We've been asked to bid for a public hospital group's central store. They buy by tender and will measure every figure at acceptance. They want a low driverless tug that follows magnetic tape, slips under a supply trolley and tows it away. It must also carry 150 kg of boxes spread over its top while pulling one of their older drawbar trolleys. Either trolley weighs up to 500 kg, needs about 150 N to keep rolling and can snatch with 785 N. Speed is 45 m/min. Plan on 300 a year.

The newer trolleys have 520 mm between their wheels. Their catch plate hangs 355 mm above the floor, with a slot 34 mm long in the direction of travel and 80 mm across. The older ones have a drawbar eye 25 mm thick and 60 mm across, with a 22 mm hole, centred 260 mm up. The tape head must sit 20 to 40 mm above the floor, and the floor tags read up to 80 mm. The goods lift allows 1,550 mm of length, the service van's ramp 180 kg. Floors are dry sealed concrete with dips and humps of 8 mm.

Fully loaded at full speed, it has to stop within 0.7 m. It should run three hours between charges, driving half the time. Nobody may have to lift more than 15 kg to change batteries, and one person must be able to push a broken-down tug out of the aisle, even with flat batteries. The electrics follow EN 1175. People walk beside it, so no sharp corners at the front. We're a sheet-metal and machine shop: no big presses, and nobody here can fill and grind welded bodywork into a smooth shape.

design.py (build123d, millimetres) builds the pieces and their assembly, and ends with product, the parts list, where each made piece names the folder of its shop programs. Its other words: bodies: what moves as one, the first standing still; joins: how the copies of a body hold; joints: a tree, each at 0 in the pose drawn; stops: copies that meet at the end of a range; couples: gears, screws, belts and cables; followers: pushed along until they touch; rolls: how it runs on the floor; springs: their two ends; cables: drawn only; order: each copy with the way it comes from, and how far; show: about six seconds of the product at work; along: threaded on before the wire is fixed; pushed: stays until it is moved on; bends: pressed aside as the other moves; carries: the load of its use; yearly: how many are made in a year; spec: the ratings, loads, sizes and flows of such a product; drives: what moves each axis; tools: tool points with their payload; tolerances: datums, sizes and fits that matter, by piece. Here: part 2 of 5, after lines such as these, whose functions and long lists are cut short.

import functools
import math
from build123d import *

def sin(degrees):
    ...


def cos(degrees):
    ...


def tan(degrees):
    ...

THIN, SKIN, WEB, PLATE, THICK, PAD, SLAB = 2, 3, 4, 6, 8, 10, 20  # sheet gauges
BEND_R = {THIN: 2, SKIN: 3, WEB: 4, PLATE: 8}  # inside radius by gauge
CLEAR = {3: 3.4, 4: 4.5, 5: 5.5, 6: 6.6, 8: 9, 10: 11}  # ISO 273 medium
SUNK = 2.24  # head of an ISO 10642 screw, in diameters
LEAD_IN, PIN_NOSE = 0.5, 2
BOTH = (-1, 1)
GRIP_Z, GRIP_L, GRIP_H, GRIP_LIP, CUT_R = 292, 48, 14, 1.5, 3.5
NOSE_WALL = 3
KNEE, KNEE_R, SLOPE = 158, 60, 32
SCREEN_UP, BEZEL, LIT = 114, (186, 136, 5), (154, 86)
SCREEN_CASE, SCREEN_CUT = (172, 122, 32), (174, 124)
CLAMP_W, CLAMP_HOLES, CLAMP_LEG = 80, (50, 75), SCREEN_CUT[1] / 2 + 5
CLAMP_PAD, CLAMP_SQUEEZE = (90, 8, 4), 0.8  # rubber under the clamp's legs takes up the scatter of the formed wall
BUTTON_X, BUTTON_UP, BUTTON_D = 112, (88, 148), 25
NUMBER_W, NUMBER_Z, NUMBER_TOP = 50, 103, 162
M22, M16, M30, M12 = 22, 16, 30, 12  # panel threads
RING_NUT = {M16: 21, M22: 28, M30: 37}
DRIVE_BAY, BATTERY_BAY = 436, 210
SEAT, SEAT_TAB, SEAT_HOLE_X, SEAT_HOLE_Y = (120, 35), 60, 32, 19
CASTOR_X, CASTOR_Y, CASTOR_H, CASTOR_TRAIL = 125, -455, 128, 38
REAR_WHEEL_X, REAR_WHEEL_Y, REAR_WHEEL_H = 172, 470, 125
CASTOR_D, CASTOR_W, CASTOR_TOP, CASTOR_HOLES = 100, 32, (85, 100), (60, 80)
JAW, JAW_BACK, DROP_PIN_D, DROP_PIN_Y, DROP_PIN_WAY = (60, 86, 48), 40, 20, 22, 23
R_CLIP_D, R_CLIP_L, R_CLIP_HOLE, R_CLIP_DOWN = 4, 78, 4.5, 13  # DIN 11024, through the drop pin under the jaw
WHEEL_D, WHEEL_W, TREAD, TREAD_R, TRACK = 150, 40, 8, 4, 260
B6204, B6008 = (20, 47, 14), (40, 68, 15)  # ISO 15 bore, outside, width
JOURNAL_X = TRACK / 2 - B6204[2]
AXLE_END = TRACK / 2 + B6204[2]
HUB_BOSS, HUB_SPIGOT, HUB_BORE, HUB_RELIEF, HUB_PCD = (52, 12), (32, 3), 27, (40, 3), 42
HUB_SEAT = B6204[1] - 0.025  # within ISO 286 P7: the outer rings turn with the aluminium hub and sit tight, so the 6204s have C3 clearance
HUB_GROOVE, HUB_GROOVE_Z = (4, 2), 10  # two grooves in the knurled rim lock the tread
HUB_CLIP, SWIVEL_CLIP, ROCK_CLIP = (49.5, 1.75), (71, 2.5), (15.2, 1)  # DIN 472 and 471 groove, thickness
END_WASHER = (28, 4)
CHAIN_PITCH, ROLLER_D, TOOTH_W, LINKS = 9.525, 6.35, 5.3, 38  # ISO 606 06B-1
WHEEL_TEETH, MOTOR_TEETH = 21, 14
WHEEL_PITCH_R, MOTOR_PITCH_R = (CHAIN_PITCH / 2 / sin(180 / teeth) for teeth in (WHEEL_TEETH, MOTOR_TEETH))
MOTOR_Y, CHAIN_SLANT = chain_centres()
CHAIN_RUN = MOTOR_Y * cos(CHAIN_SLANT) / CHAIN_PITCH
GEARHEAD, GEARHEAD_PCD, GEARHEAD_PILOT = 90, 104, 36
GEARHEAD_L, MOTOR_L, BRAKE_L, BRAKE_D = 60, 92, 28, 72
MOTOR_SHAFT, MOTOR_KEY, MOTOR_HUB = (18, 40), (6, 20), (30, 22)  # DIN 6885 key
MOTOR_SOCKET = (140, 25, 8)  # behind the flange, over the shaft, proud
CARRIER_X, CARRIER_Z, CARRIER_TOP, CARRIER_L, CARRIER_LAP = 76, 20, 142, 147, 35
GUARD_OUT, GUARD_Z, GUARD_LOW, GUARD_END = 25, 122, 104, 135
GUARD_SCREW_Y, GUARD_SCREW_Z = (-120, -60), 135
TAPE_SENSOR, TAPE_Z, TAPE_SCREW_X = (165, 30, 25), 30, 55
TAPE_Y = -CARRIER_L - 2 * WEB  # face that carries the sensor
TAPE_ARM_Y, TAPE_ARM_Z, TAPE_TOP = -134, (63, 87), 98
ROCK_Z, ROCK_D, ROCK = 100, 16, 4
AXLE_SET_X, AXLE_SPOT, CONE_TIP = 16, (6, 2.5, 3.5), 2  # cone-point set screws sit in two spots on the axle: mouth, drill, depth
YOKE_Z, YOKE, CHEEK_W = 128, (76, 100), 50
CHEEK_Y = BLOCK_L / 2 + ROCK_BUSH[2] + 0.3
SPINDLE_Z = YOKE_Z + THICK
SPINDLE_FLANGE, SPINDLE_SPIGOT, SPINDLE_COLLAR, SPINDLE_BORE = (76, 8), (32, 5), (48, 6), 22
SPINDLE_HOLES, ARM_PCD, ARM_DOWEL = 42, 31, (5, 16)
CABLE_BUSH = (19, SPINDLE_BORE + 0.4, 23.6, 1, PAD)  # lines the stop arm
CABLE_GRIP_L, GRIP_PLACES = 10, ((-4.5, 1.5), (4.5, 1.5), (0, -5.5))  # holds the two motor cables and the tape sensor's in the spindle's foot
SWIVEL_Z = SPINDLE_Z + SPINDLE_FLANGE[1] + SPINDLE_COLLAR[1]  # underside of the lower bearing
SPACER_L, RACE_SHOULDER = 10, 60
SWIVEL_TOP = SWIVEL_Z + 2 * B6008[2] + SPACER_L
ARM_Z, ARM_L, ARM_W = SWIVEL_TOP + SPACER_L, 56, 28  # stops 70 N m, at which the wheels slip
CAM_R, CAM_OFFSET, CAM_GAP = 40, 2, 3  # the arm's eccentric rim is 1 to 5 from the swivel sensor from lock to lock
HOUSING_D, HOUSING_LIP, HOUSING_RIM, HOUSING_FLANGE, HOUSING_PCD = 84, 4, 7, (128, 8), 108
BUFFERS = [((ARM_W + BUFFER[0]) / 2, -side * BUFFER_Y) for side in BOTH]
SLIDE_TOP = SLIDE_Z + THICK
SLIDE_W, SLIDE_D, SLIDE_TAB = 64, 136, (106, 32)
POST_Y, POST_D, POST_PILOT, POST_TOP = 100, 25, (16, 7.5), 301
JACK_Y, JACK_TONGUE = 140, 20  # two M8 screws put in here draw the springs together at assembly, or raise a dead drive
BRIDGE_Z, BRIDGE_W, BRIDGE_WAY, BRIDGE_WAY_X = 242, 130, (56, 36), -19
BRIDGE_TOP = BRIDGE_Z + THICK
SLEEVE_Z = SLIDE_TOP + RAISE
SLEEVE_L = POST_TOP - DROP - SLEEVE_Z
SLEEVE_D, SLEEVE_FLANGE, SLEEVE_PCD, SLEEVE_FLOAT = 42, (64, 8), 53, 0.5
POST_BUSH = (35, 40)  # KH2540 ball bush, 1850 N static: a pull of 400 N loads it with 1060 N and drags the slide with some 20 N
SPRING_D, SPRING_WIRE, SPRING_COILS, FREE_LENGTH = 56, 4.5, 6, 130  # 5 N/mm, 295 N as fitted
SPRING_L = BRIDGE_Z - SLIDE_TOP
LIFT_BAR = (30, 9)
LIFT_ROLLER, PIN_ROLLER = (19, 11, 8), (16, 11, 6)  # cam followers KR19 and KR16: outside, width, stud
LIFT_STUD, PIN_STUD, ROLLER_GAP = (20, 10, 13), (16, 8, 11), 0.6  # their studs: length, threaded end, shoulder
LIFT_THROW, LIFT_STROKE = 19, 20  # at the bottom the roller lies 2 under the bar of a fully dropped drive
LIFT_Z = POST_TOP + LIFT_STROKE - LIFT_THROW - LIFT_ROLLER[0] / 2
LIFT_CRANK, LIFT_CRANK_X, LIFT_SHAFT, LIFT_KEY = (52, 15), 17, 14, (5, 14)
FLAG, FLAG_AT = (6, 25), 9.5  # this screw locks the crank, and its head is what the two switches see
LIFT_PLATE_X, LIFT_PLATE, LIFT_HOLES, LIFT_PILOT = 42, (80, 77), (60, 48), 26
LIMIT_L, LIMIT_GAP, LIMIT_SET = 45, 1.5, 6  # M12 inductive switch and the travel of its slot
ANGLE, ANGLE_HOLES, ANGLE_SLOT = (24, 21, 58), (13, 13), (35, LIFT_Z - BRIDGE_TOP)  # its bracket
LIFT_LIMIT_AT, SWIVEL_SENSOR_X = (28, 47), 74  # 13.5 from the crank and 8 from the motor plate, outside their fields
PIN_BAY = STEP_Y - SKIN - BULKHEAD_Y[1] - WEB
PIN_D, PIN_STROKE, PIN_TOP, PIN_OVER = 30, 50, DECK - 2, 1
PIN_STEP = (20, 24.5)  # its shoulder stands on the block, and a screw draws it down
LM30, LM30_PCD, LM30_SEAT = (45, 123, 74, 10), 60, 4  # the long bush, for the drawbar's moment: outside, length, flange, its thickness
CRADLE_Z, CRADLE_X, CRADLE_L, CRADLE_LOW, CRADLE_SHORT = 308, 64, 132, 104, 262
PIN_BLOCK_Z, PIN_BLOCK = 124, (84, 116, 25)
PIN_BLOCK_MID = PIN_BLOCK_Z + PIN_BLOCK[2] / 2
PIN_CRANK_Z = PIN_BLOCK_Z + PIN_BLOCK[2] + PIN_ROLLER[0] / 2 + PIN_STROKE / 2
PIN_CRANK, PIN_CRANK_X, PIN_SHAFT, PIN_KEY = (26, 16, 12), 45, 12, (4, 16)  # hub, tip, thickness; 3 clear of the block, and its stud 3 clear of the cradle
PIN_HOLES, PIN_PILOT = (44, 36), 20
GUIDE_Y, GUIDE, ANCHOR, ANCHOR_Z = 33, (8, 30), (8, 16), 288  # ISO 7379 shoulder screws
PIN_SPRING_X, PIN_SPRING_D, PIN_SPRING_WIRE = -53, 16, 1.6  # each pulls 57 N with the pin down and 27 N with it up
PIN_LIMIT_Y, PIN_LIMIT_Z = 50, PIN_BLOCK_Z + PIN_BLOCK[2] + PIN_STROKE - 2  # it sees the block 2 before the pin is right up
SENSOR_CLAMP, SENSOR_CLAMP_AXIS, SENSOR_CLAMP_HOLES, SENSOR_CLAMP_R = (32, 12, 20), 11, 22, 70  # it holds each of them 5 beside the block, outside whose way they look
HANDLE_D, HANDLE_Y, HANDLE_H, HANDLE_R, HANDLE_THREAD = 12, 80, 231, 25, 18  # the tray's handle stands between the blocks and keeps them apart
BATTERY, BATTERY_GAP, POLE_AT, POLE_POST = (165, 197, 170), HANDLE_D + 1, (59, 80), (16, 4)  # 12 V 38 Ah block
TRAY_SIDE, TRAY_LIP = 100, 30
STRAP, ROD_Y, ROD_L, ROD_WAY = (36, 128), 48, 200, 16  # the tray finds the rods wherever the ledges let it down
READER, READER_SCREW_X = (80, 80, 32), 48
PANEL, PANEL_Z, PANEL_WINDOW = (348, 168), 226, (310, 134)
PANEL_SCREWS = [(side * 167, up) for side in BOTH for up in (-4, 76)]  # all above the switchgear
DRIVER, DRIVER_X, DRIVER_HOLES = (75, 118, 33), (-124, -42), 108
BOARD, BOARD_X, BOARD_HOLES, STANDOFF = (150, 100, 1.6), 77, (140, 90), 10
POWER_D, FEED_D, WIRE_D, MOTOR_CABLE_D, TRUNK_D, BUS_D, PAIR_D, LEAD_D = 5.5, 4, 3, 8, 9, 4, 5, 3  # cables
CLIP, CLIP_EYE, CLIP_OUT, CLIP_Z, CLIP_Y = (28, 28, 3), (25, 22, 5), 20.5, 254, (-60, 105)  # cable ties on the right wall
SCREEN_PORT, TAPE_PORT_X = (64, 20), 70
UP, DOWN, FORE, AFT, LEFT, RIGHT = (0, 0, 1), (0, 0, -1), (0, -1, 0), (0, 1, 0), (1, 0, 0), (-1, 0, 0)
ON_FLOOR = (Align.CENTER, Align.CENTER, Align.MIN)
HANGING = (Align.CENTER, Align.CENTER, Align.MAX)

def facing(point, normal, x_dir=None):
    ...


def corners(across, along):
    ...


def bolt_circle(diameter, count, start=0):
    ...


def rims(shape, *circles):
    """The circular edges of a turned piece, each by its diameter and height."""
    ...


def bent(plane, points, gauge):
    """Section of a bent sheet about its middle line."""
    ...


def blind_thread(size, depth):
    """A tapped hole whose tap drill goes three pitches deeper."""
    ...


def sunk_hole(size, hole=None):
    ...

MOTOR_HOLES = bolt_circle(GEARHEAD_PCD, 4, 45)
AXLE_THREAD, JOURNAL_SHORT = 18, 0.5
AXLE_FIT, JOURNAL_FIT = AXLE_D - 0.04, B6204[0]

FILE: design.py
def make_axle():
    end = AXLE_END - JOURNAL_SHORT
    with BuildPart() as axle:
        Cylinder(AXLE_FIT / 2, 2 * JOURNAL_X)
        Cylinder(JOURNAL_FIT / 2, 2 * end)
        chamfer(rims(axle, *[(d, side * z) for side in BOTH for d, z in ((AXLE_FIT, JOURNAL_X), (JOURNAL_FIT, end))]), LEAD_IN)
        with Locations(facing((0, 0, end), UP), facing((0, 0, -end), DOWN)):
            blind_thread(8, AXLE_THREAD)
        with Locations(*[facing((AXLE_FIT / 2, 0, side * AXLE_SET_X), LEFT) for side in BOTH]):
            CounterSinkHole(AXLE_SPOT[1] / 2, AXLE_SPOT[0] / 2, AXLE_SPOT[2], 90)
    return axle.part


HUB_D = WHEEL_D - 2 * TREAD
HUB_THREAD, SPIGOT_PLAY = 9, 0.06


def hub_rim():
    wide, deep = HUB_GROOVE
    with BuildPart() as rim:
        with BuildSketch(Plane.XZ):
            Rectangle(HUB_D / 2, WHEEL_W, align=(Align.MIN, Align.CENTER))
            with Locations(*[(HUB_D / 2, side * HUB_GROOVE_Z) for side in BOTH]):
                Rectangle(2 * deep, wide, mode=Mode.SUBTRACT)
        revolve(axis=Axis.Z)
    return rim.part


def make_hub():
    face, seat = WHEEL_W / 2, B6204[2]
    boss = -face - HUB_BOSS[1]
    with BuildPart() as hub:
        add(hub_rim())
        with Locations((0, 0, -face)):
            Cylinder(HUB_BOSS[0] / 2, HUB_BOSS[1], align=HANGING)
        with Locations((0, 0, boss)):  # centres the sprocket
            Cylinder((HUB_SPIGOT[0] - SPIGOT_PLAY) / 2, HUB_SPIGOT[1], align=HANGING)
        Hole(HUB_BORE / 2)
        with Locations((0, 0, -seat)):
            Cylinder(HUB_SEAT / 2, WHEEL_W, align=ON_FLOOR, mode=Mode.SUBTRACT)
            Cylinder(HUB_RELIEF[0] / 2, HUB_RELIEF[1], align=HANGING, mode=Mode.SUBTRACT)
        with Locations((0, 0, seat)):
            Cylinder(HUB_CLIP[0] / 2, HUB_CLIP[1] + 0.1, align=ON_FLOOR, mode=Mode.SUBTRACT)
        chamfer(rims(hub, (HUB_SEAT, face), (HUB_SPIGOT[0] - SPIGOT_PLAY, boss - HUB_SPIGOT[1]), (HUB_BOSS[0], boss)), LEAD_IN)
        with Locations(*[facing((x, y, boss), DOWN) for x, y in bolt_circle(HUB_PCD, 4)]):
            blind_thread(5, HUB_THREAD)
    return hub.part


def make_tread():
    with BuildPart() as tread:
        Cylinder(WHEEL_D / 2, WHEEL_W)
        fillet(tread.edges().filter_by(GeomType.CIRCLE), TREAD_R)
        add(hub_rim(), mode=Mode.SUBTRACT)
    return tread.part


def make_end_washer():
    with BuildPart() as washer:
        Cylinder(END_WASHER[0] / 2, END_WASHER[1], align=ON_FLOOR)
        Hole(CLEAR[8] / 2)
    return washer.part


def make_chain_guard():
    half = THIN / 2
    with BuildPart() as guard:
        section = bent(Plane.XZ.offset(-CARRIER_LAP), [(half, CARRIER_TOP), (half, GUARD_Z + half), (GUARD_OUT - half, GUARD_Z + half), (GUARD_OUT - half, GUARD_LOW)], THIN)
        extrude(section, amount=CARRIER_LAP + GUARD_END, dir=FORE)
        with Locations(*[facing((THIN, y, GUARD_SCREW_Z), LEFT) for y in GUARD_SCREW_Y]):
            Hole(CLEAR[4] / 2, THIN)
    return guard.part


def make_tape_bracket():
    side, front = CARRIER_X + PLATE + WEB / 2, TAPE_Y + WEB / 2
    with BuildPart() as bracket:
        section = bent(Plane.XY.offset(TAPE_Z), [(side, TAPE_ARM_Y + 10), (side, front), (-TAPE_SCREW_X - 12, front)], WEB)
        extrude(section, amount=TAPE_TOP - TAPE_Z, dir=UP)
        with BuildSketch(Plane.YZ.offset(side)):  # slots set the sensor's height; the notch passes a motor screw
            with Locations(*[(TAPE_ARM_Y, z) for z in TAPE_ARM_Z]):
                SlotCenterToCenter(6, CLEAR[4], rotation=90)
        extrude(amount=WEB, both=True, mode=Mode.SUBTRACT)
        with Locations((TAPE_SCREW_X + 12, TAPE_Y, TAPE_Z)):
            Box(40, 40, 20, align=Align.MIN, mode=Mode.SUBTRACT)
        with Locations(*[facing((s * TAPE_SCREW_X, TAPE_Y, TAPE_Z + TAPE_SENSOR[2] / 2), FORE) for s in BOTH]):
            Hole(4 / 2, WEB)
    return bracket.part


# ================================================================ rock and swivel
ROCK_FIT = ROCK_D - 0.04
ROCK_END_ROOM = 0.8  # under each circlip, for the scatter of the welded cheeks
ROCK_GROOVE_Y = CHEEK_Y + THICK + ROCK_END_ROOM
ROCK_HALF = ROCK_GROOVE_Y + ROCK_CLIP[1] + 2.6


def make_rock_pin():
    with BuildPart() as pin:
        with BuildSketch(Plane.XZ):
            Rectangle(ROCK_FIT / 2, 2 * ROCK_HALF, align=(Align.MIN, Align.CENTER))
            with Locations(*[(ROCK_CLIP[0] / 2, side * (ROCK_GROOVE_Y + ROCK_CLIP[1] / 2 + 0.05)) for side in BOTH]):
                Rectangle(1, ROCK_CLIP[1] + 0.1, align=(Align.MIN, Align.CENTER), mode=Mode.SUBTRACT)
        revolve(axis=Axis.Z)
        chamfer(rims(pin, (ROCK_FIT, ROCK_HALF), (ROCK_FIT, -ROCK_HALF)), LEAD_IN)
    return pin.part


def make_yoke_plate():
    with BuildPart() as plate:
        with BuildSketch():
            RectangleRounded(*YOKE, 8)
            Circle(SPINDLE_SPIGOT[0] / 2 + 0.15, mode=Mode.SUBTRACT)
        extrude(amount=THICK)
        with Locations(*[facing((x, y, 0), DOWN) for x, y in corners(SPINDLE_HOLES, SPINDLE_HOLES)]):
            sunk_hole(6)
    return plate.part


def make_yoke_cheek():
    with BuildPart() as cheek:
        with BuildSketch() as outline:
            with Locations((0, YOKE_Z - ROCK_Z)):
                Rectangle(CHEEK_W, YOKE_Z - ROCK_Z + ROCK_D + 1, align=(Align.CENTER, Align.MAX))
            fillet(outline.vertices().group_by(Axis.Y)[0], ROCK_D)
        extrude(amount=THICK)
        with Locations((0, 0, THICK)):
            CounterSinkHole(ROCK_D / 2, ROCK_D / 2 + LEAD_IN, counter_sink_angle=90)
    return cheek.part


SPINDLE_L, ARM_THREAD, DOWEL_DEEP = ARM_Z - SPINDLE_Z - 0.5, 12, 10  # the spindle ends short, so that the arm clamps the inner rings
DOWELS = bolt_circle(ARM_PCD, 2, 90)


def make_spindle():
    with BuildPart() as spindle:
        Cylinder(SPINDLE_SPIGOT[0] / 2, SPINDLE_SPIGOT[1], align=HANGING)
        Cylinder(SPINDLE_FLANGE[0] / 2, SPINDLE_FLANGE[1], align=ON_FLOOR)
        Cylinder(SPINDLE_COLLAR[0] / 2, SWIVEL_Z - SPINDLE_Z, align=ON_FLOOR)
        Cylinder(B6008[0] / 2, SPINDLE_L, align=ON_FLOOR)
        Hole(SPINDLE_BORE / 2)
        chamfer(rims(spindle, *[(d, SPINDLE_L) for d in (B6008[0], SPINDLE_BORE)], *[(d, -SPINDLE_SPIGOT[1]) for d in (SPINDLE_SPIGOT[0], SPINDLE_BORE)]), LEAD_IN)
        with GridLocations(SPINDLE_HOLES, SPINDLE_HOLES, 2, 2):
            Hole(6 / 2, SPINDLE_FLANGE[1])
        with Locations(*[(x, y, SPINDLE_L) for x, y in bolt_circle(ARM_PCD, 4, 45)]):
            blind_thread(4, ARM_THREAD)
        with Locations(*[(x, y, SPINDLE_L) for x, y in DOWELS]):
            Hole(ARM_DOWEL[0] / 2, DOWEL_DEEP + 1)
    return spindle.part


def spacer(outside, bore):
    with BuildPart() as ring:
        Cylinder(outside / 2, SPACER_L, align=ON_FLOOR)
        Hole(bore / 2)
        chamfer(ring.edges().filter_by(GeomType.CIRCLE), LEAD_IN)
    return ring.part


INNER_SPACER, OUTER_SPACER = (SPINDLE_COLLAR[0], B6008[0] + 0.2), (B6008[1] - 0.2, RACE_SHOULDER)


def make_inner_spacer():
    return spacer(*INNER_SPACER)


def make_outer_spacer():
    return spacer(*OUTER_SPACER)


def make_swivel_housing():
    """Its flange seats on z = 0."""
    floor, clip = SWIVEL_Z - SLIDE_TOP, SWIVEL_TOP - SLIDE_TOP
    low, top = floor - HOUSING_LIP, clip + HOUSING_RIM
    with BuildPart() as housing:
        with Locations((0, 0, low)):
            Cylinder(HOUSING_D / 2, top - low, align=ON_FLOOR)
        Cylinder(HOUSING_FLANGE[0] / 2, HOUSING_FLANGE[1], align=ON_FLOOR)
        Hole(RACE_SHOULDER / 2)
        with Locations((0, 0, floor)):
            Cylinder(B6008[1] / 2, top - floor, align=ON_FLOOR, mode=Mode.SUBTRACT)
        with Locations((0, 0, clip)):
            Cylinder(SWIVEL_CLIP[0] / 2, SWIVEL_CLIP[1] + 0.15, align=ON_FLOOR, mode=Mode.SUBTRACT)
        chamfer(rims(housing, (B6008[1], top), (HOUSING_D, top), (HOUSING_D, low), HOUSING_FLANGE), LEAD_IN)
        with Locations(*bolt_circle(HOUSING_PCD, 4, 45)):
            Hole(CLEAR[6] / 2)
        with Locations(*BUFFERS):
            Hole(8 / 2)
    return housing.part


DOWEL_SLIP = 5.1


def make_stop_arm():
    with BuildPart() as arm:
        with BuildSketch():
            with Locations((0, CAM_OFFSET)):
                Circle(CAM_R)
            RectangleRounded(ARM_L, ARM_W, 2, align=(Align.MAX, Align.CENTER))
            Circle(SPINDLE_BORE / 2, mode=Mode.SUBTRACT)
        extrude(amount=PAD)
        with Locations(*bolt_circle(ARM_PCD, 4, 45)):
            Hole(CLEAR[4] / 2)
        with Locations(*DOWELS):
            Hole(DOWEL_SLIP / 2)
    return arm.part


# ================================================================ suspension and lift
POSTS, JACKS = ([(0, side * y) for side in BOTH] for y in (POST_Y, JACK_Y))
ANGLE_SCREWS = [(side * ANGLE_HOLES[0] / 2, ANGLE_HOLES[1]) for side in BOTH]
SWIVEL_ANGLE_PLACE = Pos(SWIVEL_SENSOR_X, 0) * Rot(0, 0, -90)
LIFT_ANGLE_PLACES = [Pos(LIFT_LIMIT_AT[0], side * LIFT_LIMIT_AT[1]) * Rot(0, 0, 90 - 90 * side) for side in BOTH]


def make_slide_plate():
    with BuildPart() as plate:
        with BuildSketch() as outline:
            Circle(SLIDE_D / 2)
            SlotCenterToCenter(2 * POST_Y, SLIDE_W, rotation=90)
            with Locations((SLIDE_TAB[0] / 2, 0)):
                RectangleRounded(*SLIDE_TAB, 5)
            fillet([v for v in outline.vertices() if abs(math.hypot(v.X, v.Y) - SLIDE_D / 2) < 0.01 and abs(v.Y) > 1], 10)
            SlotCenterToCenter(2 * JACK_Y, JACK_TONGUE, rotation=90)
            Circle(HOUSING_D / 2 + 0.2, mode=Mode.SUBTRACT)
            with Locations(*BUFFERS):
                Circle(CLEAR[8] / 2, mode=Mode.SUBTRACT)
        extrude(amount=THICK)
        with Locations(*[(x, y, THICK) for x, y in POSTS]):  # reamed for the posts' pilots
            CounterSinkHole(POST_PILOT[0] / 2, POST_PILOT[0] / 2 + LEAD_IN, counter_sink_angle=90)
        with Locations(*JACKS):
            Hole(8 / 2)
        with Locations(*bolt_circle(HOUSING_PCD, 4, 45)):
            Hole(6 / 2)
        with Locations(*[SWIVEL_ANGLE_PLACE * Pos(*at) for at in ANGLE_SCREWS]):
            Hole(4 / 2)
    return plate.part


POST_L, POST_THREAD, PILOT_PLAY = POST_TOP - SLIDE_TOP, 22, 0.03
SHAFT_PLAY = 0.04  # posts and tow pin are ground shafting as sold, so their ball bushes are drawn with the play


def make_post():
    pilot, deep = POST_PILOT[0] - PILOT_PLAY, POST_PILOT[1]
    with BuildPart() as post:
        Cylinder(POST_D / 2, POST_L, align=ON_FLOOR)
        Cylinder(pilot / 2, deep, align=HANGING)
        chamfer(rims(post, (POST_D, POST_L)), 2 * LEAD_IN)
        chamfer(rims(post, (pilot, -deep)), LEAD_IN)
        with Locations(facing((0, 0, POST_L), UP), facing((0, 0, -deep), DOWN)):
            blind_thread(10, POST_THREAD)
    return post.part


def make_sleeve():
    """Its flange seats on z = 0."""
    low = SLEEVE_Z - BRIDGE_TOP
    with BuildPart() as sleeve:
        with Locations((0, 0, low)):
            Cylinder(SLEEVE_D / 2, SLEEVE_L, align=ON_FLOOR)
        Cylinder(SLEEVE_FLANGE[0] / 2, SLEEVE_FLANGE[1], align=ON_FLOOR)
        Hole(POST_BUSH[0] / 2)
        chamfer(rims(sleeve, *[(d, z) for d in (SLEEVE_D, POST_BUSH[0]) for z in (low, low + SLEEVE_L)]), LEAD_IN)
        with Locations(*bolt_circle(SLEEVE_PCD, 4, 45)):
            Hole(CLEAR[5] / 2)
    return sleeve.part


def make_suspension_spring():
    with BuildPart() as spring:
        Cylinder(SPRING_D / 2, SPRING_L, align=ON_FLOOR)
        Hole(SPRING_D / 2 - SPRING_WIRE)
    return spring.part


BRIDGE_BOLTS = corners(2 * SEAT_HOLE_X, DRIVE_BAY - 2 * SEAT_HOLE_Y)


def make_bridge():
    with BuildPart() as bridge:
        with BuildSketch():
            RectangleRounded(BRIDGE_W, DRIVE_BAY - 6, 12)
            with Locations((BRIDGE_WAY_X, 0)):
                RectangleRounded(*BRIDGE_WAY, 12, mode=Mode.SUBTRACT)
            with Locations(*BRIDGE_BOLTS):
                Circle(CLEAR[10] / 2, mode=Mode.SUBTRACT)
            with Locations(*POSTS):  # the sleeves float until they run on the posts, and are then tightened from above
                Circle(SLEEVE_D / 2 + SLEEVE_FLOAT, mode=Mode.SUBTRACT)
            with Locations(*JACKS):
                Circle(CLEAR[8] / 2, mode=Mode.SUBTRACT)
        extrude(amount=THICK)
        with Locations(*POSTS):
            with Locations(*bolt_circle(SLEEVE_PCD, 4, 45)):
                Hole(5 / 2)
        with Locations(*[place * Pos(*at) for place in LIFT_ANGLE_PLACES for at in ANGLE_SCREWS]):
            Hole(4 / 2)
    return bridge.part


def make_lift_motor_plate():
    with BuildPart() as plate:
        with BuildSketch() as outline:
            with Locations((0, BRIDGE_TOP - LIFT_Z)):
                Rectangle(*LIFT_PLATE, align=(Align.CENTER, Align.MIN))
            fillet(outline.vertices().group_by(Axis.Y)[-1], 8)
            Circle(LIFT_PILOT / 2 + 0.15, mode=Mode.SUBTRACT)
        extrude(amount=THICK)
        with GridLocations(*LIFT_HOLES, 2, 2):
            Hole(CLEAR[6] / 2)
    return plate.part


LIFT_KEY_TOP = LIFT_SHAFT / 2 + 2.3  # DIN 6885


def make_lift_crank():
    """The keyway points to +x, the roller's stud lies opposite, and the flag screw square to both."""
    diameter, thick = LIFT_CRANK
    with BuildPart() as crank:
        Cylinder(diameter / 2, thick, align=ON_FLOOR)
        Hole(LIFT_SHAFT / 2)
        chamfer(crank.edges().filter_by(GeomType.CIRCLE), LEAD_IN)
        Box(LIFT_KEY_TOP, LIFT_KEY[0], thick, align=(Align.MIN, Align.CENTER, Align.MIN), mode=Mode.SUBTRACT)
        with Locations((-LIFT_THROW, 0)):
            Hole(LIFT_ROLLER[2] / 2)
        with Locations(facing((0, diameter / 2, FLAG_AT), AFT)):
            Hole(FLAG[0] / 2, diameter / 2)
    return crank.part


def make_lift_bar():
    with BuildPart() as bar:
        with BuildSketch():
            SlotCenterToCenter(2 * POST_Y, LIFT_BAR[0], rotation=90)
        extrude(amount=LIFT_BAR[1])
        with Locations(*[(x, y, LIFT_BAR[1]) for x, y in POSTS]):
            sunk_hole(10)
    return bar.part


def make_switch_angle():
    wide, foot, high = ANGLE
    with BuildPart() as angle:
        extrude(bent(Plane.YZ, [(foot, SKIN / 2), (SKIN / 2, SKIN / 2), (SKIN / 2, high)], SKIN), amount=wide / 2, both=True)
        with BuildSketch(Plane.XZ):
            with Locations((0, sum(ANGLE_SLOT) / 2)):
                SlotCenterToCenter(ANGLE_SLOT[1] - ANGLE_SLOT[0], M12 + 0.5, rotation=90)
        extrude(amount=-SKIN, mode=Mode.SUBTRACT)
        with Locations(*ANGLE_SCREWS):
            Hole(CLEAR[4] / 2)
    return angle.part


# ================================================================ tow pin
PIN_L, PIN_STEP_FIT = PIN_TOP - PIN_BLOCK_Z - PIN_BLOCK[2], PIN_STEP[0] - PILOT_PLAY
PIN_MOTOR_HOLES, PIN_KEY_TOP = corners(*PIN_HOLES), PIN_SHAFT / 2 + 1.8  # DIN 6885
CRADLE_BOLTS = corners(2 * SEAT_HOLE_X, PIN_BAY - 2 * SEAT_HOLE_Y)


def make_tow_pin():
    """Its shoulder seats on z = 0."""
    with BuildPart() as pin:
        Cylinder(PIN_D / 2, PIN_L, align=ON_FLOOR)
        Cylinder(PIN_STEP_FIT / 2, PIN_STEP[1], align=HANGING)
        chamfer(rims(pin, (PIN_D, PIN_L)), PIN_NOSE)
        chamfer(rims(pin, (PIN_D, 0), (PIN_STEP_FIT, -PIN_STEP[1])), LEAD_IN)
        with Locations(facing((0, 0, -PIN_STEP[1]), DOWN)):
            blind_thread(8, AXLE_THREAD)
    return pin.part


def make_pin_cradle():
    leg, web = CRADLE_X + PLATE / 2, CRADLE_Z + PLATE / 2
    motor_side, spring_side = Plane.YZ.offset(CRADLE_X), Plane.YZ.offset(-CRADLE_X - PLATE)
    with BuildPart() as cradle:
        extrude(bent(Plane.XZ, [(-leg, CRADLE_SHORT), (-leg, web), (leg, web), (leg, CRADLE_LOW)], PLATE), amount=CRADLE_L / 2, both=True)
        with BuildSketch(Plane.XY.offset(CRADLE_Z)):  # the web runs on to the seats
            RectangleRounded(2 * (CRADLE_X - BEND_R[PLATE] - 3), PIN_BAY - 6, 8)
        extrude(amount=PLATE)
        with Locations((0, 0, CRADLE_Z + PLATE)):
            Hole(LM30[0] / 2 + 0.15, PLATE)
            with Locations(*CRADLE_BOLTS):
                Hole(CLEAR[10] / 2, PLATE)
            with Locations(*bolt_circle(LM30_PCD, 4, 45)):
                Hole(6 / 2, PLATE)
        with BuildSketch(motor_side):
            with Locations(*[(side * GUIDE_Y, PIN_BLOCK_MID + PIN_STROKE / 2) for side in BOTH]):
                SlotCenterToCenter(PIN_STROKE + 2 * PIN_OVER - 0.5, GUIDE[0] + 0.5, rotation=90)
            with Locations((PIN_LIMIT_Y, PIN_LIMIT_Z)):
                SlotCenterToCenter(LIMIT_SET, M12 + 0.5, rotation=90)
            with Locations((0, PIN_CRANK_Z)):
                Circle(PIN_PILOT / 2 + 0.5)
                with GridLocations(SENSOR_CLAMP_HOLES, 2 * SENSOR_CLAMP_R, 2, 2):
                    Circle(4 / 2)
        extrude(amount=PLATE, mode=Mode.SUBTRACT)
        with Locations(*[facing((CRADLE_X, y, PIN_CRANK_Z + z), RIGHT) for z, y in PIN_MOTOR_HOLES]):
            CounterSinkHole(CLEAR[5] / 2, SUNK * 5 / 2, PLATE, 90)
        with BuildSketch(spring_side):
            with Locations((-GUIDE_Y, ANCHOR_Z), (GUIDE_Y, ANCHOR_Z)):
                Circle(6 / 2)
        extrude(amount=PLATE, mode=Mode.SUBTRACT)
    return cradle.part


SHOULDER_THREAD = 13


def make_pin_block():
    wide, long, high = PIN_BLOCK
    with BuildPart() as block:
        with BuildSketch():
            RectangleRounded(wide, long, 4)
        extrude(amount=high)
        Hole(PIN_STEP[0] / 2)
        chamfer(rims(block, (PIN_STEP[0], high)), LEAD_IN)
        with Locations(*[facing((side * wide / 2, y, high / 2), (side, 0, 0)) for side in BOTH for y in (-GUIDE_Y, GUIDE_Y)]):
            blind_thread(6, SHOULDER_THREAD)
    return block.part


def pin_crank_blank():
    hub, tip, thick = PIN_CRANK
    throw = PIN_STROKE / 2
    with BuildPart() as blank:
        with BuildSketch():
            with Locations((-throw / 2, 0)):
                SlotCenterToCenter(throw, tip)
            Circle(hub / 2)
            fillet([v for v in vertices() if abs(math.hypot(v.X, v.Y) - hub / 2) < 0.01 and v.X < 0 and abs(v.Y) > 1], 6)
        extrude(amount=thick)
        Hole(PIN_SHAFT / 2)
        chamfer(rims(blank, (PIN_SHAFT, thick)), LEAD_IN)
        with Locations((-throw, 0)):
            Hole(PIN_ROLLER[2] / 2)
    return blank.part


def make_pin_crank():
    """The keyway points to +x, the roller's stud lies opposite, and the set screw square to both."""
    hub, tip, thick = PIN_CRANK
    with BuildPart() as crank:
        add(pin_crank_blank())
        Box(PIN_KEY_TOP, PIN_KEY[0], thick, align=(Align.MIN, Align.CENTER, Align.MIN), mode=Mode.SUBTRACT)
        with Locations(facing((0, hub / 2, thick / 2), AFT)):
            Hole(5 / 2, hub / 2)
    return crank.part


# ================================================================ batteries and electrics
TRAY = (2 * BATTERY[0] + BATTERY_GAP + 2 * BEND_R[THIN] + 2 * THIN, BATTERY[1] + 2 * BEND_R[THIN] + 2 * THIN)


def make_battery_tray():
    x, y, floor = (TRAY[0] - THIN) / 2, (TRAY[1] - THIN) / 2, THIN / 2
    relief = BEND_R[THIN] + 2 * THIN
    with BuildPart() as tray:
        extrude(bent(Plane.XZ, [(-x, TRAY_SIDE), (-x, floor), (x, floor), (x, TRAY_SIDE)], THIN), amount=TRAY[1] / 2 - relief, both=True)
        extrude(bent(Plane.YZ, [(-y, TRAY_LIP), (-y, floor), (y, floor), (y, TRAY_LIP)], THIN), amount=TRAY[0] / 2 - relief, both=True)
        fillet(tray.edges().filter_by(Axis.X).group_by(Axis.Z)[-1], 10)
        with Locations((0, -HANDLE_Y), (0, HANDLE_Y)):
            Hole(CLEAR[6] / 2)
        with Locations((0, -ROD_Y), (0, ROD_Y), (-READER_SCREW_X, 0), (READER_SCREW_X, 0)):  # the rods, and room for the tips of the reader's screws
            Hole(ROD_WAY / 2)
    return tray.part


def make_tray_handle():
    """Its feet stand on z = 0."""
    with BuildPart() as handle:
        with BuildLine(Plane.YZ) as bow:
            FilletPolyline((-HANDLE_Y, 0), (-HANDLE_Y, HANDLE_H), (HANDLE_Y, HANDLE_H), (HANDLE_Y, 0), radius=HANDLE_R)
        with BuildSketch():
            with Locations((0, -HANDLE_Y)):
                Circle(HANDLE_D / 2)
        sweep(path=bow.line)
        with Locations(*[facing((0, side * HANDLE_Y, 0), DOWN) for side in BOTH]):
            blind_thread(6, HANDLE_THREAD)
    return handle.part


def make_battery_strap():
    with BuildPart() as strap:
        with BuildSketch():
            RectangleRounded(*STRAP, 5)
        extrude(amount=WEB)
        with Locations((0, -ROD_Y), (0, ROD_Y)):
            Hole(CLEAR[6] / 2)
    return strap.part


DRIVER_SCREWS = [(x, side * DRIVER_HOLES / 2) for x in DRIVER_X for side in BOTH]
BOARD_SCREWS = [(BOARD_X + x, y) for x, y in corners(*BOARD_HOLES)]
STANDOFF_D = 4.2


def make_electrical_plate():
    with BuildPart() as plate:
        with BuildSketch():
            RectangleRounded(*PANEL, 5)
        extrude(amount=WEB)
        with Locations(*PANEL_SCREWS):
            Hole(CLEAR[4] / 2)
        with Locations(*DRIVER_SCREWS):
            Hole(4 / 2)
        with Locations(*BOARD_SCREWS):
            Hole(STANDOFF_D / 2)
    return plate.part


def make_controller_board():
    with BuildPart() as board:
        Box(*BOARD, align=ON_FLOOR)
        with GridLocations(*BOARD_HOLES, 2, 2):
            Hole(3.2 / 2)
    return board.part


def make_screen_clamp():
    """It seats on the back of the panel, and its legs press on two pads inside the nose."""
    foot, back = CLAMP_SQUEEZE - NOSE_WALL - CLAMP_PAD[2], -SCREEN_CASE[2] - THIN / 2
    with BuildPart() as clamp:
        extrude(bent(Plane.YZ, [(-CLAMP_LEG, foot), (-CLAMP_LEG, back), (CLAMP_LEG, back), (CLAMP_LEG, foot)], THIN), amount=CLAMP_W / 2, both=True)
        with GridLocations(*CLAMP_HOLES, 2, 2):
            Hole(CLEAR[4] / 2)
    return clamp.part


# ================================================================ standard parts
KEY_FLATS = {3: 2.5, 4: 3, 5: 4, 6: 5, 8: 6, 10: 8}


def hex_socket(height, flats, depth):
    with BuildSketch(Plane.XY.offset(height)) as socket:
        RegularPolygon(flats / 2, 6, major_radius=False)
    extrude(socket.sketch, amount=-depth, mode=Mode.SUBTRACT)


@functools.cache
def make_cap_screw(size, length):
    head = {3: 5.5, 4: 7, 5: 8.5, 6: 10, 8: 13, 10: 16}[size]
    with BuildPart() as screw:
        Cylinder(head / 2, size, align=ON_FLOOR)
        Cylinder(size / 2, length, align=HANGING)
        chamfer(rims(screw, (head, size), (size, -length)), size / 12)
        hex_socket(size, KEY_FLATS[size], 0.55 * size)
    return screw.part


@functools.cache
def make_button_screw(size, length):
    head, high = {4: 7.6, 5: 9.5, 6: 10.5, 8: 14, 10: 17.5}[size], 0.55 * size
    with BuildPart() as screw:
        with BuildSketch(Plane.XZ):
            with BuildLine():
                Polyline((0.22 * head, high), (0, high), (0, -length), (size / 2, -length), (size / 2, 0), (head / 2, 0), (head / 2, 0.15 * high))
                RadiusArc((head / 2, 0.15 * high), (0.22 * head, high), -0.6 * head)
            make_face()
        revolve(axis=Axis.Z)
        hex_socket(high, 0.6 * size, 0.35 * size)
    return screw.part


@functools.cache
def make_sunk_screw(size, length):
    with BuildPart() as screw:
        Cone(size / 2, SUNK * size / 2, (SUNK - 1) * size / 2, align=HANGING)
        Cylinder(size / 2, length, align=HANGING)
        hex_socket(0, 0.63 * size, 0.44 * size)
    return screw.part


@functools.cache
def make_set_screw(size, length, tip=None):
    with BuildPart() as screw:
        Cylinder(size / 2, length, align=HANGING)
        chamfer(rims(screw, (size, -length)), (size - tip) / 2 if tip else size / 10)
        hex_socket(0, size / 2, size / 2)
    return screw.part


@functools.cache
def make_hex_screw(size, length):
    flats, high = {5: (8, 3.5), 8: (13, 5.3)}[size]
    with BuildPart() as screw:
        with BuildSketch():
            RegularPolygon(flats / 2, 6, major_radius=False)
        extrude(amount=high)
        Cylinder(size / 2, length, align=HANGING)
        chamfer(rims(screw, (size, -length)), size / 12)
    return screw.part


def make_shoulder_screw(diameter, length, thread=11):
    with BuildPart() as screw:
        Cylinder(diameter / 2, length, align=ON_FLOOR)
        Cylinder(6 / 2, thread, align=HANGING)
        with Locations((0, 0, length)):
            Cylinder(13 / 2, 5.5, align=ON_FLOOR)
        hex_socket(length + 5.5, 4, 3.3)
    return screw.part


def make_nut(size, flats, high):
    with BuildPart() as nut:
        with BuildSketch():
            RegularPolygon(flats / 2, 6, major_radius=False)
        extrude(amount=high)
        Hole(size / 2)
    return nut.part


def make_lock_nut():
    with BuildPart() as nut:
        add(make_nut(5, 8, 4.7))
        Cylinder(7.5 / 2, 6.2, align=ON_FLOOR)
        Hole(5 / 2)
    return nut.part


def make_dowel(diameter, length):
    with BuildPart() as dowel:
        Cylinder(diameter / 2, length, align=ON_FLOOR)
        chamfer(dowel.edges().filter_by(GeomType.CIRCLE), LEAD_IN)
    return dowel.part

def make_r_clip():
    """Its straight leg lies on x, and its wave grips a pin that stands on z."""
    grip, loop, bend, rise = (DROP_PIN_D + R_CLIP_D) / 2 + 0.05, 2.4 * R_CLIP_D, 2 * R_CLIP_D, 3.2 * R_CLIP_D
    reach = math.sqrt((grip + bend) ** 2 - rise**2)
    back = -reach - math.sqrt((bend + loop) ** 2 - (rise - loop) ** 2)
    tip, at_loop, at_pin = R_CLIP_L + back - loop - R_CLIP_D / 2, loop / (loop + bend), grip / (grip + bend)
    with BuildPart() as clip:
        with BuildLine() as wire:
            run = Line((tip, 0), (back, 0))
            for end in ((back - at_loop * (reach + back), loop + at_loop * (rise - loop)), (-at_pin * reach, at_pin * rise), (at_pin * reach, at_pin * rise), (reach + 0.77 * bend, rise - 0.64 * bend)):
                run = TangentArc(run @ 1, end, tangent=run % 1)
        with BuildSketch(Plane((tip, 0, 0), z_dir=RIGHT)):
            Circle(R_CLIP_D / 2)
        sweep(path=wire.line)
        chamfer(clip.faces().filter_by(Plane.YZ).sort_by(Axis.X)[-1].edges(), 0.2 * R_CLIP_D)
    return clip.part


def make_wing_nut():
    with BuildPart() as nut:
        Cone(6, 4.8, 7.8, align=ON_FLOOR)
        with BuildSketch(Plane.XZ):
            for side in BOTH:
                Polygon((side * 4, 2), (side * 15, 10), (side * 15, 15), (side * 8, 15), (side * 4, 7), align=None)
        extrude(amount=1.2, both=True)
        Hole(6 / 2)
    return nut.part


def make_rod():
    with BuildPart() as rod:
        Cylinder(6 / 2, ROD_L, align=HANGING)
    return rod.part


def make_tube(outside, bore, length):
    with BuildPart() as tube:
        Cylinder(outside / 2, length, align=ON_FLOOR)
        Hole(bore / 2)
    return tube.part


def make_ring_nut(size):
    with BuildPart() as nut:
        Cylinder(RING_NUT[size] / 2, 5, align=HANGING)
        Hole(size / 2)
        with PolarLocations(RING_NUT[size] / 2, 4, 45):
            Box(2, 3, 10, mode=Mode.SUBTRACT)
    return nut.part


def race_split(bearing):
    return bearing[0] + 0.32 * (bearing[1] - bearing[0])


def make_inner_ring(bearing):
    return make_tube(race_split(bearing), bearing[0], bearing[2])


def make_outer_ring(bearing):
    bore, outside, width = bearing
    with BuildPart() as ring:
        Cylinder(outside / 2, width, align=ON_FLOOR)
        Hole(race_split(bearing) / 2 + 0.05)
        with Locations((0, 0, 0), (0, 0, width)):  # the seals lie in from the faces
            Cylinder(outside / 2 - 0.15 * (outside - bore), 0.6, mode=Mode.SUBTRACT)
        chamfer(rims(ring, (outside, 0), (outside, width)), LEAD_IN)
    return ring.part


def make_circlip(outside, bore, thick, gap):
    with BuildPart() as clip:
        Cylinder(outside / 2, thick, align=ON_FLOOR)
        Hole(bore / 2)
        Box(gap, outside, thick, align=(Align.CENTER, Align.MAX, Align.MIN), mode=Mode.SUBTRACT)
    return clip.part


def make_flanged_bush(bore, outside, flange, thick, length):
    with BuildPart() as bush:
        Cylinder(flange / 2, thick, align=ON_FLOOR)
        Cylinder(outside / 2, length, align=HANGING)
        Hole(bore / 2)
    return bush.part


def make_key(width, length):
    with BuildPart() as key:
        with BuildSketch(Plane.YZ):
            SlotOverall(length, width, rotation=90)
        extrude(amount=width)
    return key.part


def make_grommet(hole, bore, sheet, lip):
    with BuildPart() as grommet:
        Cylinder(hole / 2, sheet, align=HANGING)
        Cylinder(hole / 2 + 2.5, lip, align=ON_FLOOR)
        with Locations((0, 0, -sheet)):
            Cylinder(hole / 2 + 1, lip, align=HANGING)
        Hole(bore / 2)
    return grommet.part


def make_cable_grip():
    with BuildPart() as grip:
        Cylinder(CABLE_BUSH[1] / 2, CABLE_GRIP_L, align=ON_FLOOR)
        for place, cable in zip(GRIP_PLACES, (MOTOR_CABLE_D, MOTOR_CABLE_D, BUS_D)):
            with Locations(place):
                Hole(cable / 2)
    return grip.part


def make_cable_clip():
    """Its pad sticks to z = 0, and the tie's eye lies along y."""
    outside, bore, wide = CLIP_EYE
    with BuildPart() as clip:
        Box(*CLIP, align=ON_FLOOR)
        Box(2 * wide, 2 * wide, CLIP_OUT - bore / 2, align=ON_FLOOR)
        with Locations(facing((0, 0, CLIP_OUT), AFT)):
            Cylinder(outside / 2, wide)
            Hole(bore / 2)
    return clip.part


# ================================================================ castors
CASTOR_PLATE, FORK_SHEET, FORK_GAP, CASTOR_AXLE, RACE_D, RACE_H = 3, 2.5, 44, 10, 64, 10


def make_castor_top():
    with BuildPart() as top:
        with BuildSketch():
            RectangleRounded(*CASTOR_TOP, 8)
            with GridLocations(*CASTOR_HOLES, 2, 2):
                Circle(CLEAR[8] / 2, mode=Mode.SUBTRACT)
        extrude(amount=-CASTOR_PLATE)
    return top.part


def make_swivel_head():
    with BuildPart() as head:
        add(make_castor_top())
        with Locations((0, 0, -CASTOR_PLATE)):
            Cylinder(RACE_D / 2 - 3, RACE_H / 2 - 0.1, align=HANGING)
            Cylinder(6, RACE_H + FORK_SHEET + 0.2, align=HANGING)  # king pin, riveted under the fork
        with Locations((0, 0, -CASTOR_PLATE - RACE_H - FORK_SHEET - 0.2)):
            Cylinder(9, 3, align=HANGING)
    return head.part


def castor_legs(top, trail, height):
    """Two pressed legs and the axle bolt between them."""
    axle = CASTOR_D / 2 - height
    with BuildPart() as legs:
        with BuildSketch(*[Plane.YZ.offset(side * (FORK_GAP + FORK_SHEET) / 2) for side in BOTH]):
            Polygon((-27, top), (-27, top - 8), (trail - 11, axle - 7), (trail + 13, axle), (27, top - 8), (27, top), align=None)
            with Locations((trail, axle)):
                Circle(13)
        extrude(amount=FORK_SHEET / 2, both=True)
        with Locations(facing((0, trail, axle), LEFT)):
            Cylinder(CASTOR_AXLE / 2, FORK_GAP + 2 * FORK_SHEET)
        with BuildSketch(*[facing((side * (FORK_GAP / 2 + FORK_SHEET), trail, axle), (side, 0, 0)) for side in BOTH]):
            RegularPolygon(8, 6, major_radius=False)
        extrude(amount=6)
    return legs.part


def make_swivel_fork():
    crown = -CASTOR_PLATE - RACE_H
    with BuildPart() as fork:
        add(castor_legs(crown, CASTOR_TRAIL, CASTOR_H))
        with Locations((0, 0, crown)):
            Box(FORK_GAP, 54, FORK_SHEET, align=HANGING)
            Cylinder(RACE_D / 2, RACE_H / 2, align=ON_FLOOR)
            Hole(6.1, RACE_H)
    return fork.part


def make_fixed_fork():
    with BuildPart() as fork:
        add(make_castor_top())
        add(castor_legs(-CASTOR_PLATE, 0, REAR_WHEEL_H))
    return fork.part


def make_castor_wheel():
    with BuildPart() as wheel:
        Cylinder(CASTOR_D / 2, CASTOR_W)
        fillet(wheel.edges().filter_by(GeomType.CIRCLE), 5)
        with Locations((0, 0, -CASTOR_W / 2), (0, 0, CASTOR_W / 2)):
            Cylinder(0.36 * CASTOR_D, 14, mode=Mode.SUBTRACT)
        Cylinder(11, FORK_GAP - 0.4)
        Hole(CASTOR_AXLE / 2 + 0.1)
    return wheel.part


# ================================================================ motors and chain drive
def make_drive_motor():
    """Gearhead, motor and brake; the flange seats on z = 0."""
    behind, over, proud = MOTOR_SOCKET
    with BuildPart() as motor:
        with BuildSketch():
            RectangleRounded(GEARHEAD, GEARHEAD, 8)
        extrude(amount=-GEARHEAD_L)
        with BuildSketch(Plane.XY.offset(-GEARHEAD_L)) as frame:
            Rectangle(GEARHEAD - 2, GEARHEAD - 2)
            chamfer(frame.vertices(), 10)
        extrude(amount=-MOTOR_L)
        with Locations((0, 0, -GEARHEAD_L - MOTOR_L)):
            Cylinder(BRAKE_D / 2, BRAKE_L, align=HANGING)
        Cylinder(GEARHEAD_PILOT / 2, 4, align=ON_FLOOR)
        with Locations(facing((1 - GEARHEAD / 2, -over, -behind), RIGHT)):
            Cylinder(8, proud + 1, align=ON_FLOOR)
        Hole(MOTOR_SHAFT[0] / 2 + 0.05, 30)
        with Locations(*MOTOR_HOLES):
            Hole(8 / 2, 16)
    return motor.part


def make_keyed_shaft(diameter, length, inside, key, key_at):
    with BuildPart() as shaft:
        with Locations((0, 0, -inside)):
            Cylinder(diameter / 2, length + inside, align=ON_FLOOR)
        chamfer(rims(shaft, (diameter, length)), LEAD_IN)
        with Locations((diameter / 2 - 0.6 * key[0], 0, key_at)):
            add(make_key(key[0] - 0.03, key[1]), mode=Mode.SUBTRACT)  # DIN 6885 tight seat, P9
    return shaft.part


def toothed_disc(teeth):
    """ISO 606 teeth; a gap points along +x."""
    pitch_r, seat, flank = CHAIN_PITCH / 2 / sin(180 / teeth), 0.505 * ROLLER_D, 0.12 * ROLLER_D * (teeth + 2)
    wrap, tip_r = 70 - 45 / teeth, pitch_r + 0.3 * ROLLER_D
    foot = (pitch_r - seat * cos(wrap), seat * sin(wrap))
    top = (pitch_r - (seat + flank) * cos(wrap) + flank * cos(wrap - 20), (seat + flank) * sin(wrap) - flank * sin(wrap - 20))
    with BuildSketch() as gap:
        with BuildLine():
            ThreePointArc(foot, (pitch_r - seat, 0), (foot[0], -foot[1]))
            RadiusArc((foot[0], -foot[1]), (top[0], -top[1]), flank)
            Line((top[0], -top[1]), top)
            RadiusArc(top, foot, flank)
        make_face()
    with BuildSketch() as disc:
        Circle(tip_r)
        with PolarLocations(0, teeth):
            add(gap.sketch, mode=Mode.SUBTRACT)
    return disc.sketch


MOTOR_KEY_TOP = MOTOR_SHAFT[0] / 2 + 2.8  # DIN 6885
MOTOR_SET_Z = 12


def make_motor_sprocket():
    with BuildPart() as sprocket:
        extrude(toothed_disc(MOTOR_TEETH), amount=TOOTH_W / 2, both=True)
        with Locations((0, 0, -TOOTH_W / 2)):
            Cylinder(MOTOR_HUB[0] / 2, MOTOR_HUB[1], align=ON_FLOOR)
            Box(MOTOR_KEY_TOP, MOTOR_KEY[0], MOTOR_HUB[1], align=(Align.MIN, Align.CENTER, Align.MIN), mode=Mode.SUBTRACT)
        Hole(MOTOR_SHAFT[0] / 2)
        with Locations(facing((0, MOTOR_HUB[0] / 2, MOTOR_SET_Z), AFT)):
            Hole(5 / 2, MOTOR_HUB[0] / 2)
    return sprocket.part


def make_wheel_sprocket():
    with BuildPart() as sprocket:
        extrude(toothed_disc(WHEEL_TEETH), amount=TOOTH_W / 2, both=True)
        Hole(HUB_SPIGOT[0] / 2)
        with Locations(*bolt_circle(HUB_PCD, 4)):
            Hole(CLEAR[5] / 2)
    return sprocket.part


def chain_pins():
    """The pins step by one pitch, from the top of the wheel's sprocket."""
    wrap = MOTOR_TEETH * (0.5 - CHAIN_SLANT / 180)
    upper, lower = Vector(sin(CHAIN_SLANT), cos(CHAIN_SLANT)), Vector(sin(CHAIN_SLANT), -cos(CHAIN_SLANT))
    motor, pins = Vector(MOTOR_Y, 0), []
    for k in range(LINKS):
        if k < CHAIN_RUN:
            pins.append(upper * WHEEL_PITCH_R + upper.rotate(Axis.Z, -90) * k * CHAIN_PITCH)
        elif k < CHAIN_RUN + wrap:
            pins.append(motor + upper.rotate(Axis.Z, -(k - CHAIN_RUN) * 360 / MOTOR_TEETH) * MOTOR_PITCH_R)
        elif k < 2 * CHAIN_RUN + wrap:
            pins.append(motor + lower * MOTOR_PITCH_R + lower.rotate(Axis.Z, -90) * (k - CHAIN_RUN - wrap) * CHAIN_PITCH)
        else:
            pins.append(lower.rotate(Axis.Z, -(k - 2 * CHAIN_RUN - wrap) * 360 / WHEEL_TEETH) * WHEEL_PITCH_R)
    return pins


def make_chain():
    pins = chain_pins()
    links = [Location((a + b) / 2, math.degrees(math.atan2(b.Y - a.Y, b.X - a.X))) for a, b in zip(pins, pins[1:] + pins[:1])]
    with BuildPart() as chain:
        for first, start in ((0, 2.9), (1, 4.3)):  # inner and outer plates
            with BuildSketch(*[Plane.XY.offset(side * (start + 0.6)) for side in BOTH]):
                with Locations(*links[first::2]):
                    SlotCenterToCenter(CHAIN_PITCH, 8.2)
            extrude(amount=0.6, both=True)
        with Locations(*pins):
            Cylinder(ROLLER_D / 2, 12)
    return chain.part


def make_worm_motor(box, end, motor, pilot, shaft, holes, screw):
    """The gearbox seats on z = 0, the motor lies on -x."""
    long, wide, high = box
    with BuildPart() as unit:
        with BuildSketch():
            with Locations((end - long / 2, 0)):
                RectangleRounded(long, wide, 3)
        extrude(amount=-high)
        with Locations(facing((end - long, 0, -high / 2), RIGHT)):
            Cylinder(motor[0] / 2, motor[1], align=ON_FLOOR)
        Cylinder(pilot / 2, 2, align=ON_FLOOR)
        Hole(shaft / 2 + 0.05, 20)
        with Locations(*holes):
            Hole(screw / 2, 2 * screw)
    return unit.part


LIFT_GEARBOX, LIFT_MOTOR = (84, 64, 62), (60, 105)
PIN_GEARBOX, PIN_GEARBOX_END, PIN_MOTOR = (70, 50, 45), 30, (44, 85)
PIN_SHAFT_L = CRADLE_X + PLATE - PIN_CRANK_X
PIN_KEY_AT = PIN_SHAFT_L - PIN_KEY[1] / 2 - 1


def make_roller_stud(roller, stud):
    """A cam follower's stud: its shoulder seats on z = 0."""
    (outside, width, shank), (length, threaded, shoulder) = roller, stud
    with BuildPart() as body:
        Cylinder(shank / 2, length, align=HANGING)
        chamfer(rims(body, (shank, -length)), LEAD_IN)
        Cylinder(0.6 * shank, width + 2 * ROLLER_GAP, align=ON_FLOOR)
        with Locations((0, 0, 0), (0, 0, width + ROLLER_GAP + 0.1)):
            Cylinder(shoulder / 2, ROLLER_GAP - 0.1, align=ON_FLOOR)
        hex_socket(width + 2 * ROLLER_GAP, shank / 2, 3)
    return body.part


def make_roller(roller):
    return make_tube(roller[0], 1.2 * roller[2] + 0.05, roller[1])


def make_ball_bush():
    outside, length, flange, thick = LM30
    with BuildPart() as bush:
        Cylinder(flange / 2, thick, align=ON_FLOOR)
        Cylinder(outside / 2, length - thick, align=HANGING)
        Hole((PIN_D + SHAFT_PLAY) / 2)
        with Locations(*[(x, y, thick) for x, y in bolt_circle(LM30_PCD, 4, 45)]):
            CounterBoreHole(CLEAR[6] / 2, 5.5, thick - LM30_SEAT)
    return bush.part


EYE_R = (PIN_SPRING_D - PIN_SPRING_WIRE) / 2
EYE_PLAY = EYE_R - PIN_SPRING_WIRE / 2 - ANCHOR[0] / 2
PIN_SPRING_L = ANCHOR_Z - PIN_BLOCK_MID - 2 * EYE_PLAY  # between the middles of its eyes


def make_pin_spring():
    with BuildPart() as spring:
        with Locations((0, 0, EYE_R)):
            Cylinder(PIN_SPRING_D / 2, PIN_SPRING_L - 2 * EYE_R, align=ON_FLOOR)
            Hole(PIN_SPRING_D / 2 - PIN_SPRING_WIRE)
        with Locations((0, 0, EYE_R + 0.5), (0, 0, PIN_SPRING_L - EYE_R - 0.5)):
            Box(PIN_SPRING_WIRE, PIN_SPRING_D - 1, 1)
        with BuildSketch(Plane.YZ):
            with Locations((0, 0), (0, PIN_SPRING_L)):
                Circle(PIN_SPRING_D / 2)
                Circle(PIN_SPRING_D / 2 - PIN_SPRING_WIRE, mode=Mode.SUBTRACT)
        extrude(amount=PIN_SPRING_WIRE / 2 - 0.1, both=True)
    return spring.part


# ================================================================ panel fittings: each seats on z = 0
BARREL_L, CONTACTS_L = 16, 38
COLLAR_H, STOP_COLLAR_H, BEZEL_H, CAP_D = 4, 9, 3, 19
SOCKET_H = 3


def make_panel_body(size, collar, high, deep=CONTACTS_L):
    with BuildPart() as body:
        Cylinder(collar / 2, high, align=ON_FLOOR)
        chamfer(rims(body, (collar, high)), min(1, high / 3))
        Cylinder(size / 2, BARREL_L, align=HANGING)
        Cylinder(size / 2 - 1.5, deep, align=HANGING)
    return body.part


def make_push_button():
    with BuildPart() as button:
        add(make_panel_body(M22, BUTTON_D, BEZEL_H))
        Cylinder(CAP_D / 2, BEZEL_H, align=ON_FLOOR, mode=Mode.SUBTRACT)
    return button.part


def make_sensor(size, rim, face, deep):
    with BuildPart() as sensor:
        add(make_panel_body(size, rim, 3, deep))
        with Locations((0, 0, 3)):
            Cylinder(face / 2, 1.5, align=HANGING, mode=Mode.SUBTRACT)
            with Locations((0, 0, -1.5)):
                Cone(face / 4, face / 8, 1.5, align=ON_FLOOR)
    return sensor.part


def make_dome(diameter, skirt, rise):
    with BuildPart() as dome:
        with BuildSketch(Plane.XZ):
            with BuildLine():
                Polyline((0, skirt + rise), (0, 0), (diameter / 2, 0), (diameter / 2, skirt))
                TangentArc((0, skirt + rise), (diameter / 2, skirt), tangent=(1, 0))
            make_face()
        revolve(axis=Axis.Z)
    return dome.part


def make_knob(diameter, high):
    with BuildPart() as knob:
        Cylinder(diameter / 2, 3, align=ON_FLOOR)
        with BuildSketch():
            SlotOverall(diameter - 1, 7, rotation=90)
        extrude(amount=high)
        fillet(knob.faces().sort_by(Axis.Z)[-1].edges(), 1.5)
    return knob.part


def make_charge_socket():
    with BuildPart() as socket:
        add(make_panel_body(M22, 27, 8))
        Cylinder(9.5, 8, align=ON_FLOOR, mode=Mode.SUBTRACT)
        Cylinder(8, 8, align=ON_FLOOR)
        with PolarLocations(4.5, 3, 90):  # the contacts lie at the bottom of these holes
            Cylinder(1.4, 8, align=ON_FLOOR, mode=Mode.SUBTRACT)
    return socket.part


def make_release_key():
    with BuildPart() as key:
        Cylinder(7, 2, align=ON_FLOOR)
        with BuildSketch(Plane.YZ):
            RectangleRounded(18, 20, 5, align=(Align.CENTER, Align.MIN))
            with Locations((0, 15)):
                Circle(2, mode=Mode.SUBTRACT)
        extrude(amount=1.25, both=True)
    return key.part


def socket(cable):
    """The keyed socket that takes a lead's plug."""
    with BuildPart() as collar:
        Cylinder(cable / 2 + 3, SOCKET_H, align=ON_FLOOR)
        Hole(cable / 2 + 1)
        with Locations((0, cable / 2 + 1, 0)):
            Box(1.5, 2, SOCKET_H, align=ON_FLOOR, mode=Mode.SUBTRACT)
    return collar.part


def make_screen_case():
    with BuildPart() as case:
        with BuildSketch():
            RectangleRounded(*BEZEL[:2], 4)
        extrude(amount=BEZEL[2])
        chamfer(case.faces().sort_by(Axis.Z)[-1].edges(), 1.5)
        with BuildSketch():
            RectangleRounded(*SCREEN_CASE[:2], 4)
        extrude(amount=-SCREEN_CASE[2])
        with Locations((0, 0, BEZEL[2])):
            Box(*LIT, 2, align=HANGING, mode=Mode.SUBTRACT)
        with Locations(*[(x, y, -SCREEN_CASE[2]) for x, y in corners(*CLAMP_HOLES)]):
            Hole(4 / 2, 8)
        with Locations(facing((*SCREEN_PORT, -SCREEN_CASE[2]), DOWN)):
            add(socket(BUS_D))
    return case.part


def make_slab(wide, high, thick, radius):
    with BuildPart() as slab:
        with BuildSketch():
            RectangleRounded(wide, high, radius)
        extrude(amount=thick)
    return slab.part


def make_number_plate():
    thick = 0.6
    knee = KNEE + thick / 2 * tan(SLOPE / 2)
    with BuildPart() as plate:
        with BuildSketch(Plane.YZ):
            with BuildLine():
                FilletPolyline((-thick / 2, NUMBER_Z), (-thick / 2, knee), (-thick / 2 + KNEE_R * sin(SLOPE), knee + KNEE_R * cos(SLOPE)), radius=KNEE_R + thick / 2)
            trace(line_width=thick)
        extrude(amount=NUMBER_W / 2, both=True)
        split(bisect_by=Plane.XY.offset(NUMBER_TOP), keep=Keep.BOTTOM)
    return plate.part


def make_grip():
    with BuildPart() as grip:
        with BuildSketch():
            RectangleRounded(GRIP_L + 2 * GRIP_LIP, GRIP_H + 2 * GRIP_LIP, 5)
        extrude(amount=1)
        with BuildSketch():
            RectangleRounded(GRIP_L, GRIP_H, CUT_R)
        extrude(amount=-12)
        with BuildSketch(Plane.YZ):  # barbs behind the wall
            for side in BOTH:
                Polygon(*[(side * (GRIP_H / 2 + out), -SKIN - back) for out, back in ((0, 0.3), (0.7, 0.3), (0, 4.3))][::-side], align=None)
        extrude(amount=GRIP_L / 4, both=True)
        with BuildSketch(Plane.XY.offset(1)):
            RectangleRounded(GRIP_L - 3, GRIP_H - 3, 2)
        extrude(amount=-11.5, mode=Mode.SUBTRACT)
    return grip.part


# ================================================================ electrical units
def make_limit_switch():
    """Its sensing face lies on z = 0."""
    with BuildPart() as switch:
        Cylinder(M12 / 2, LIMIT_L, align=ON_FLOOR)
        chamfer(switch.edges().filter_by(GeomType.CIRCLE), LEAD_IN)
    return switch.part
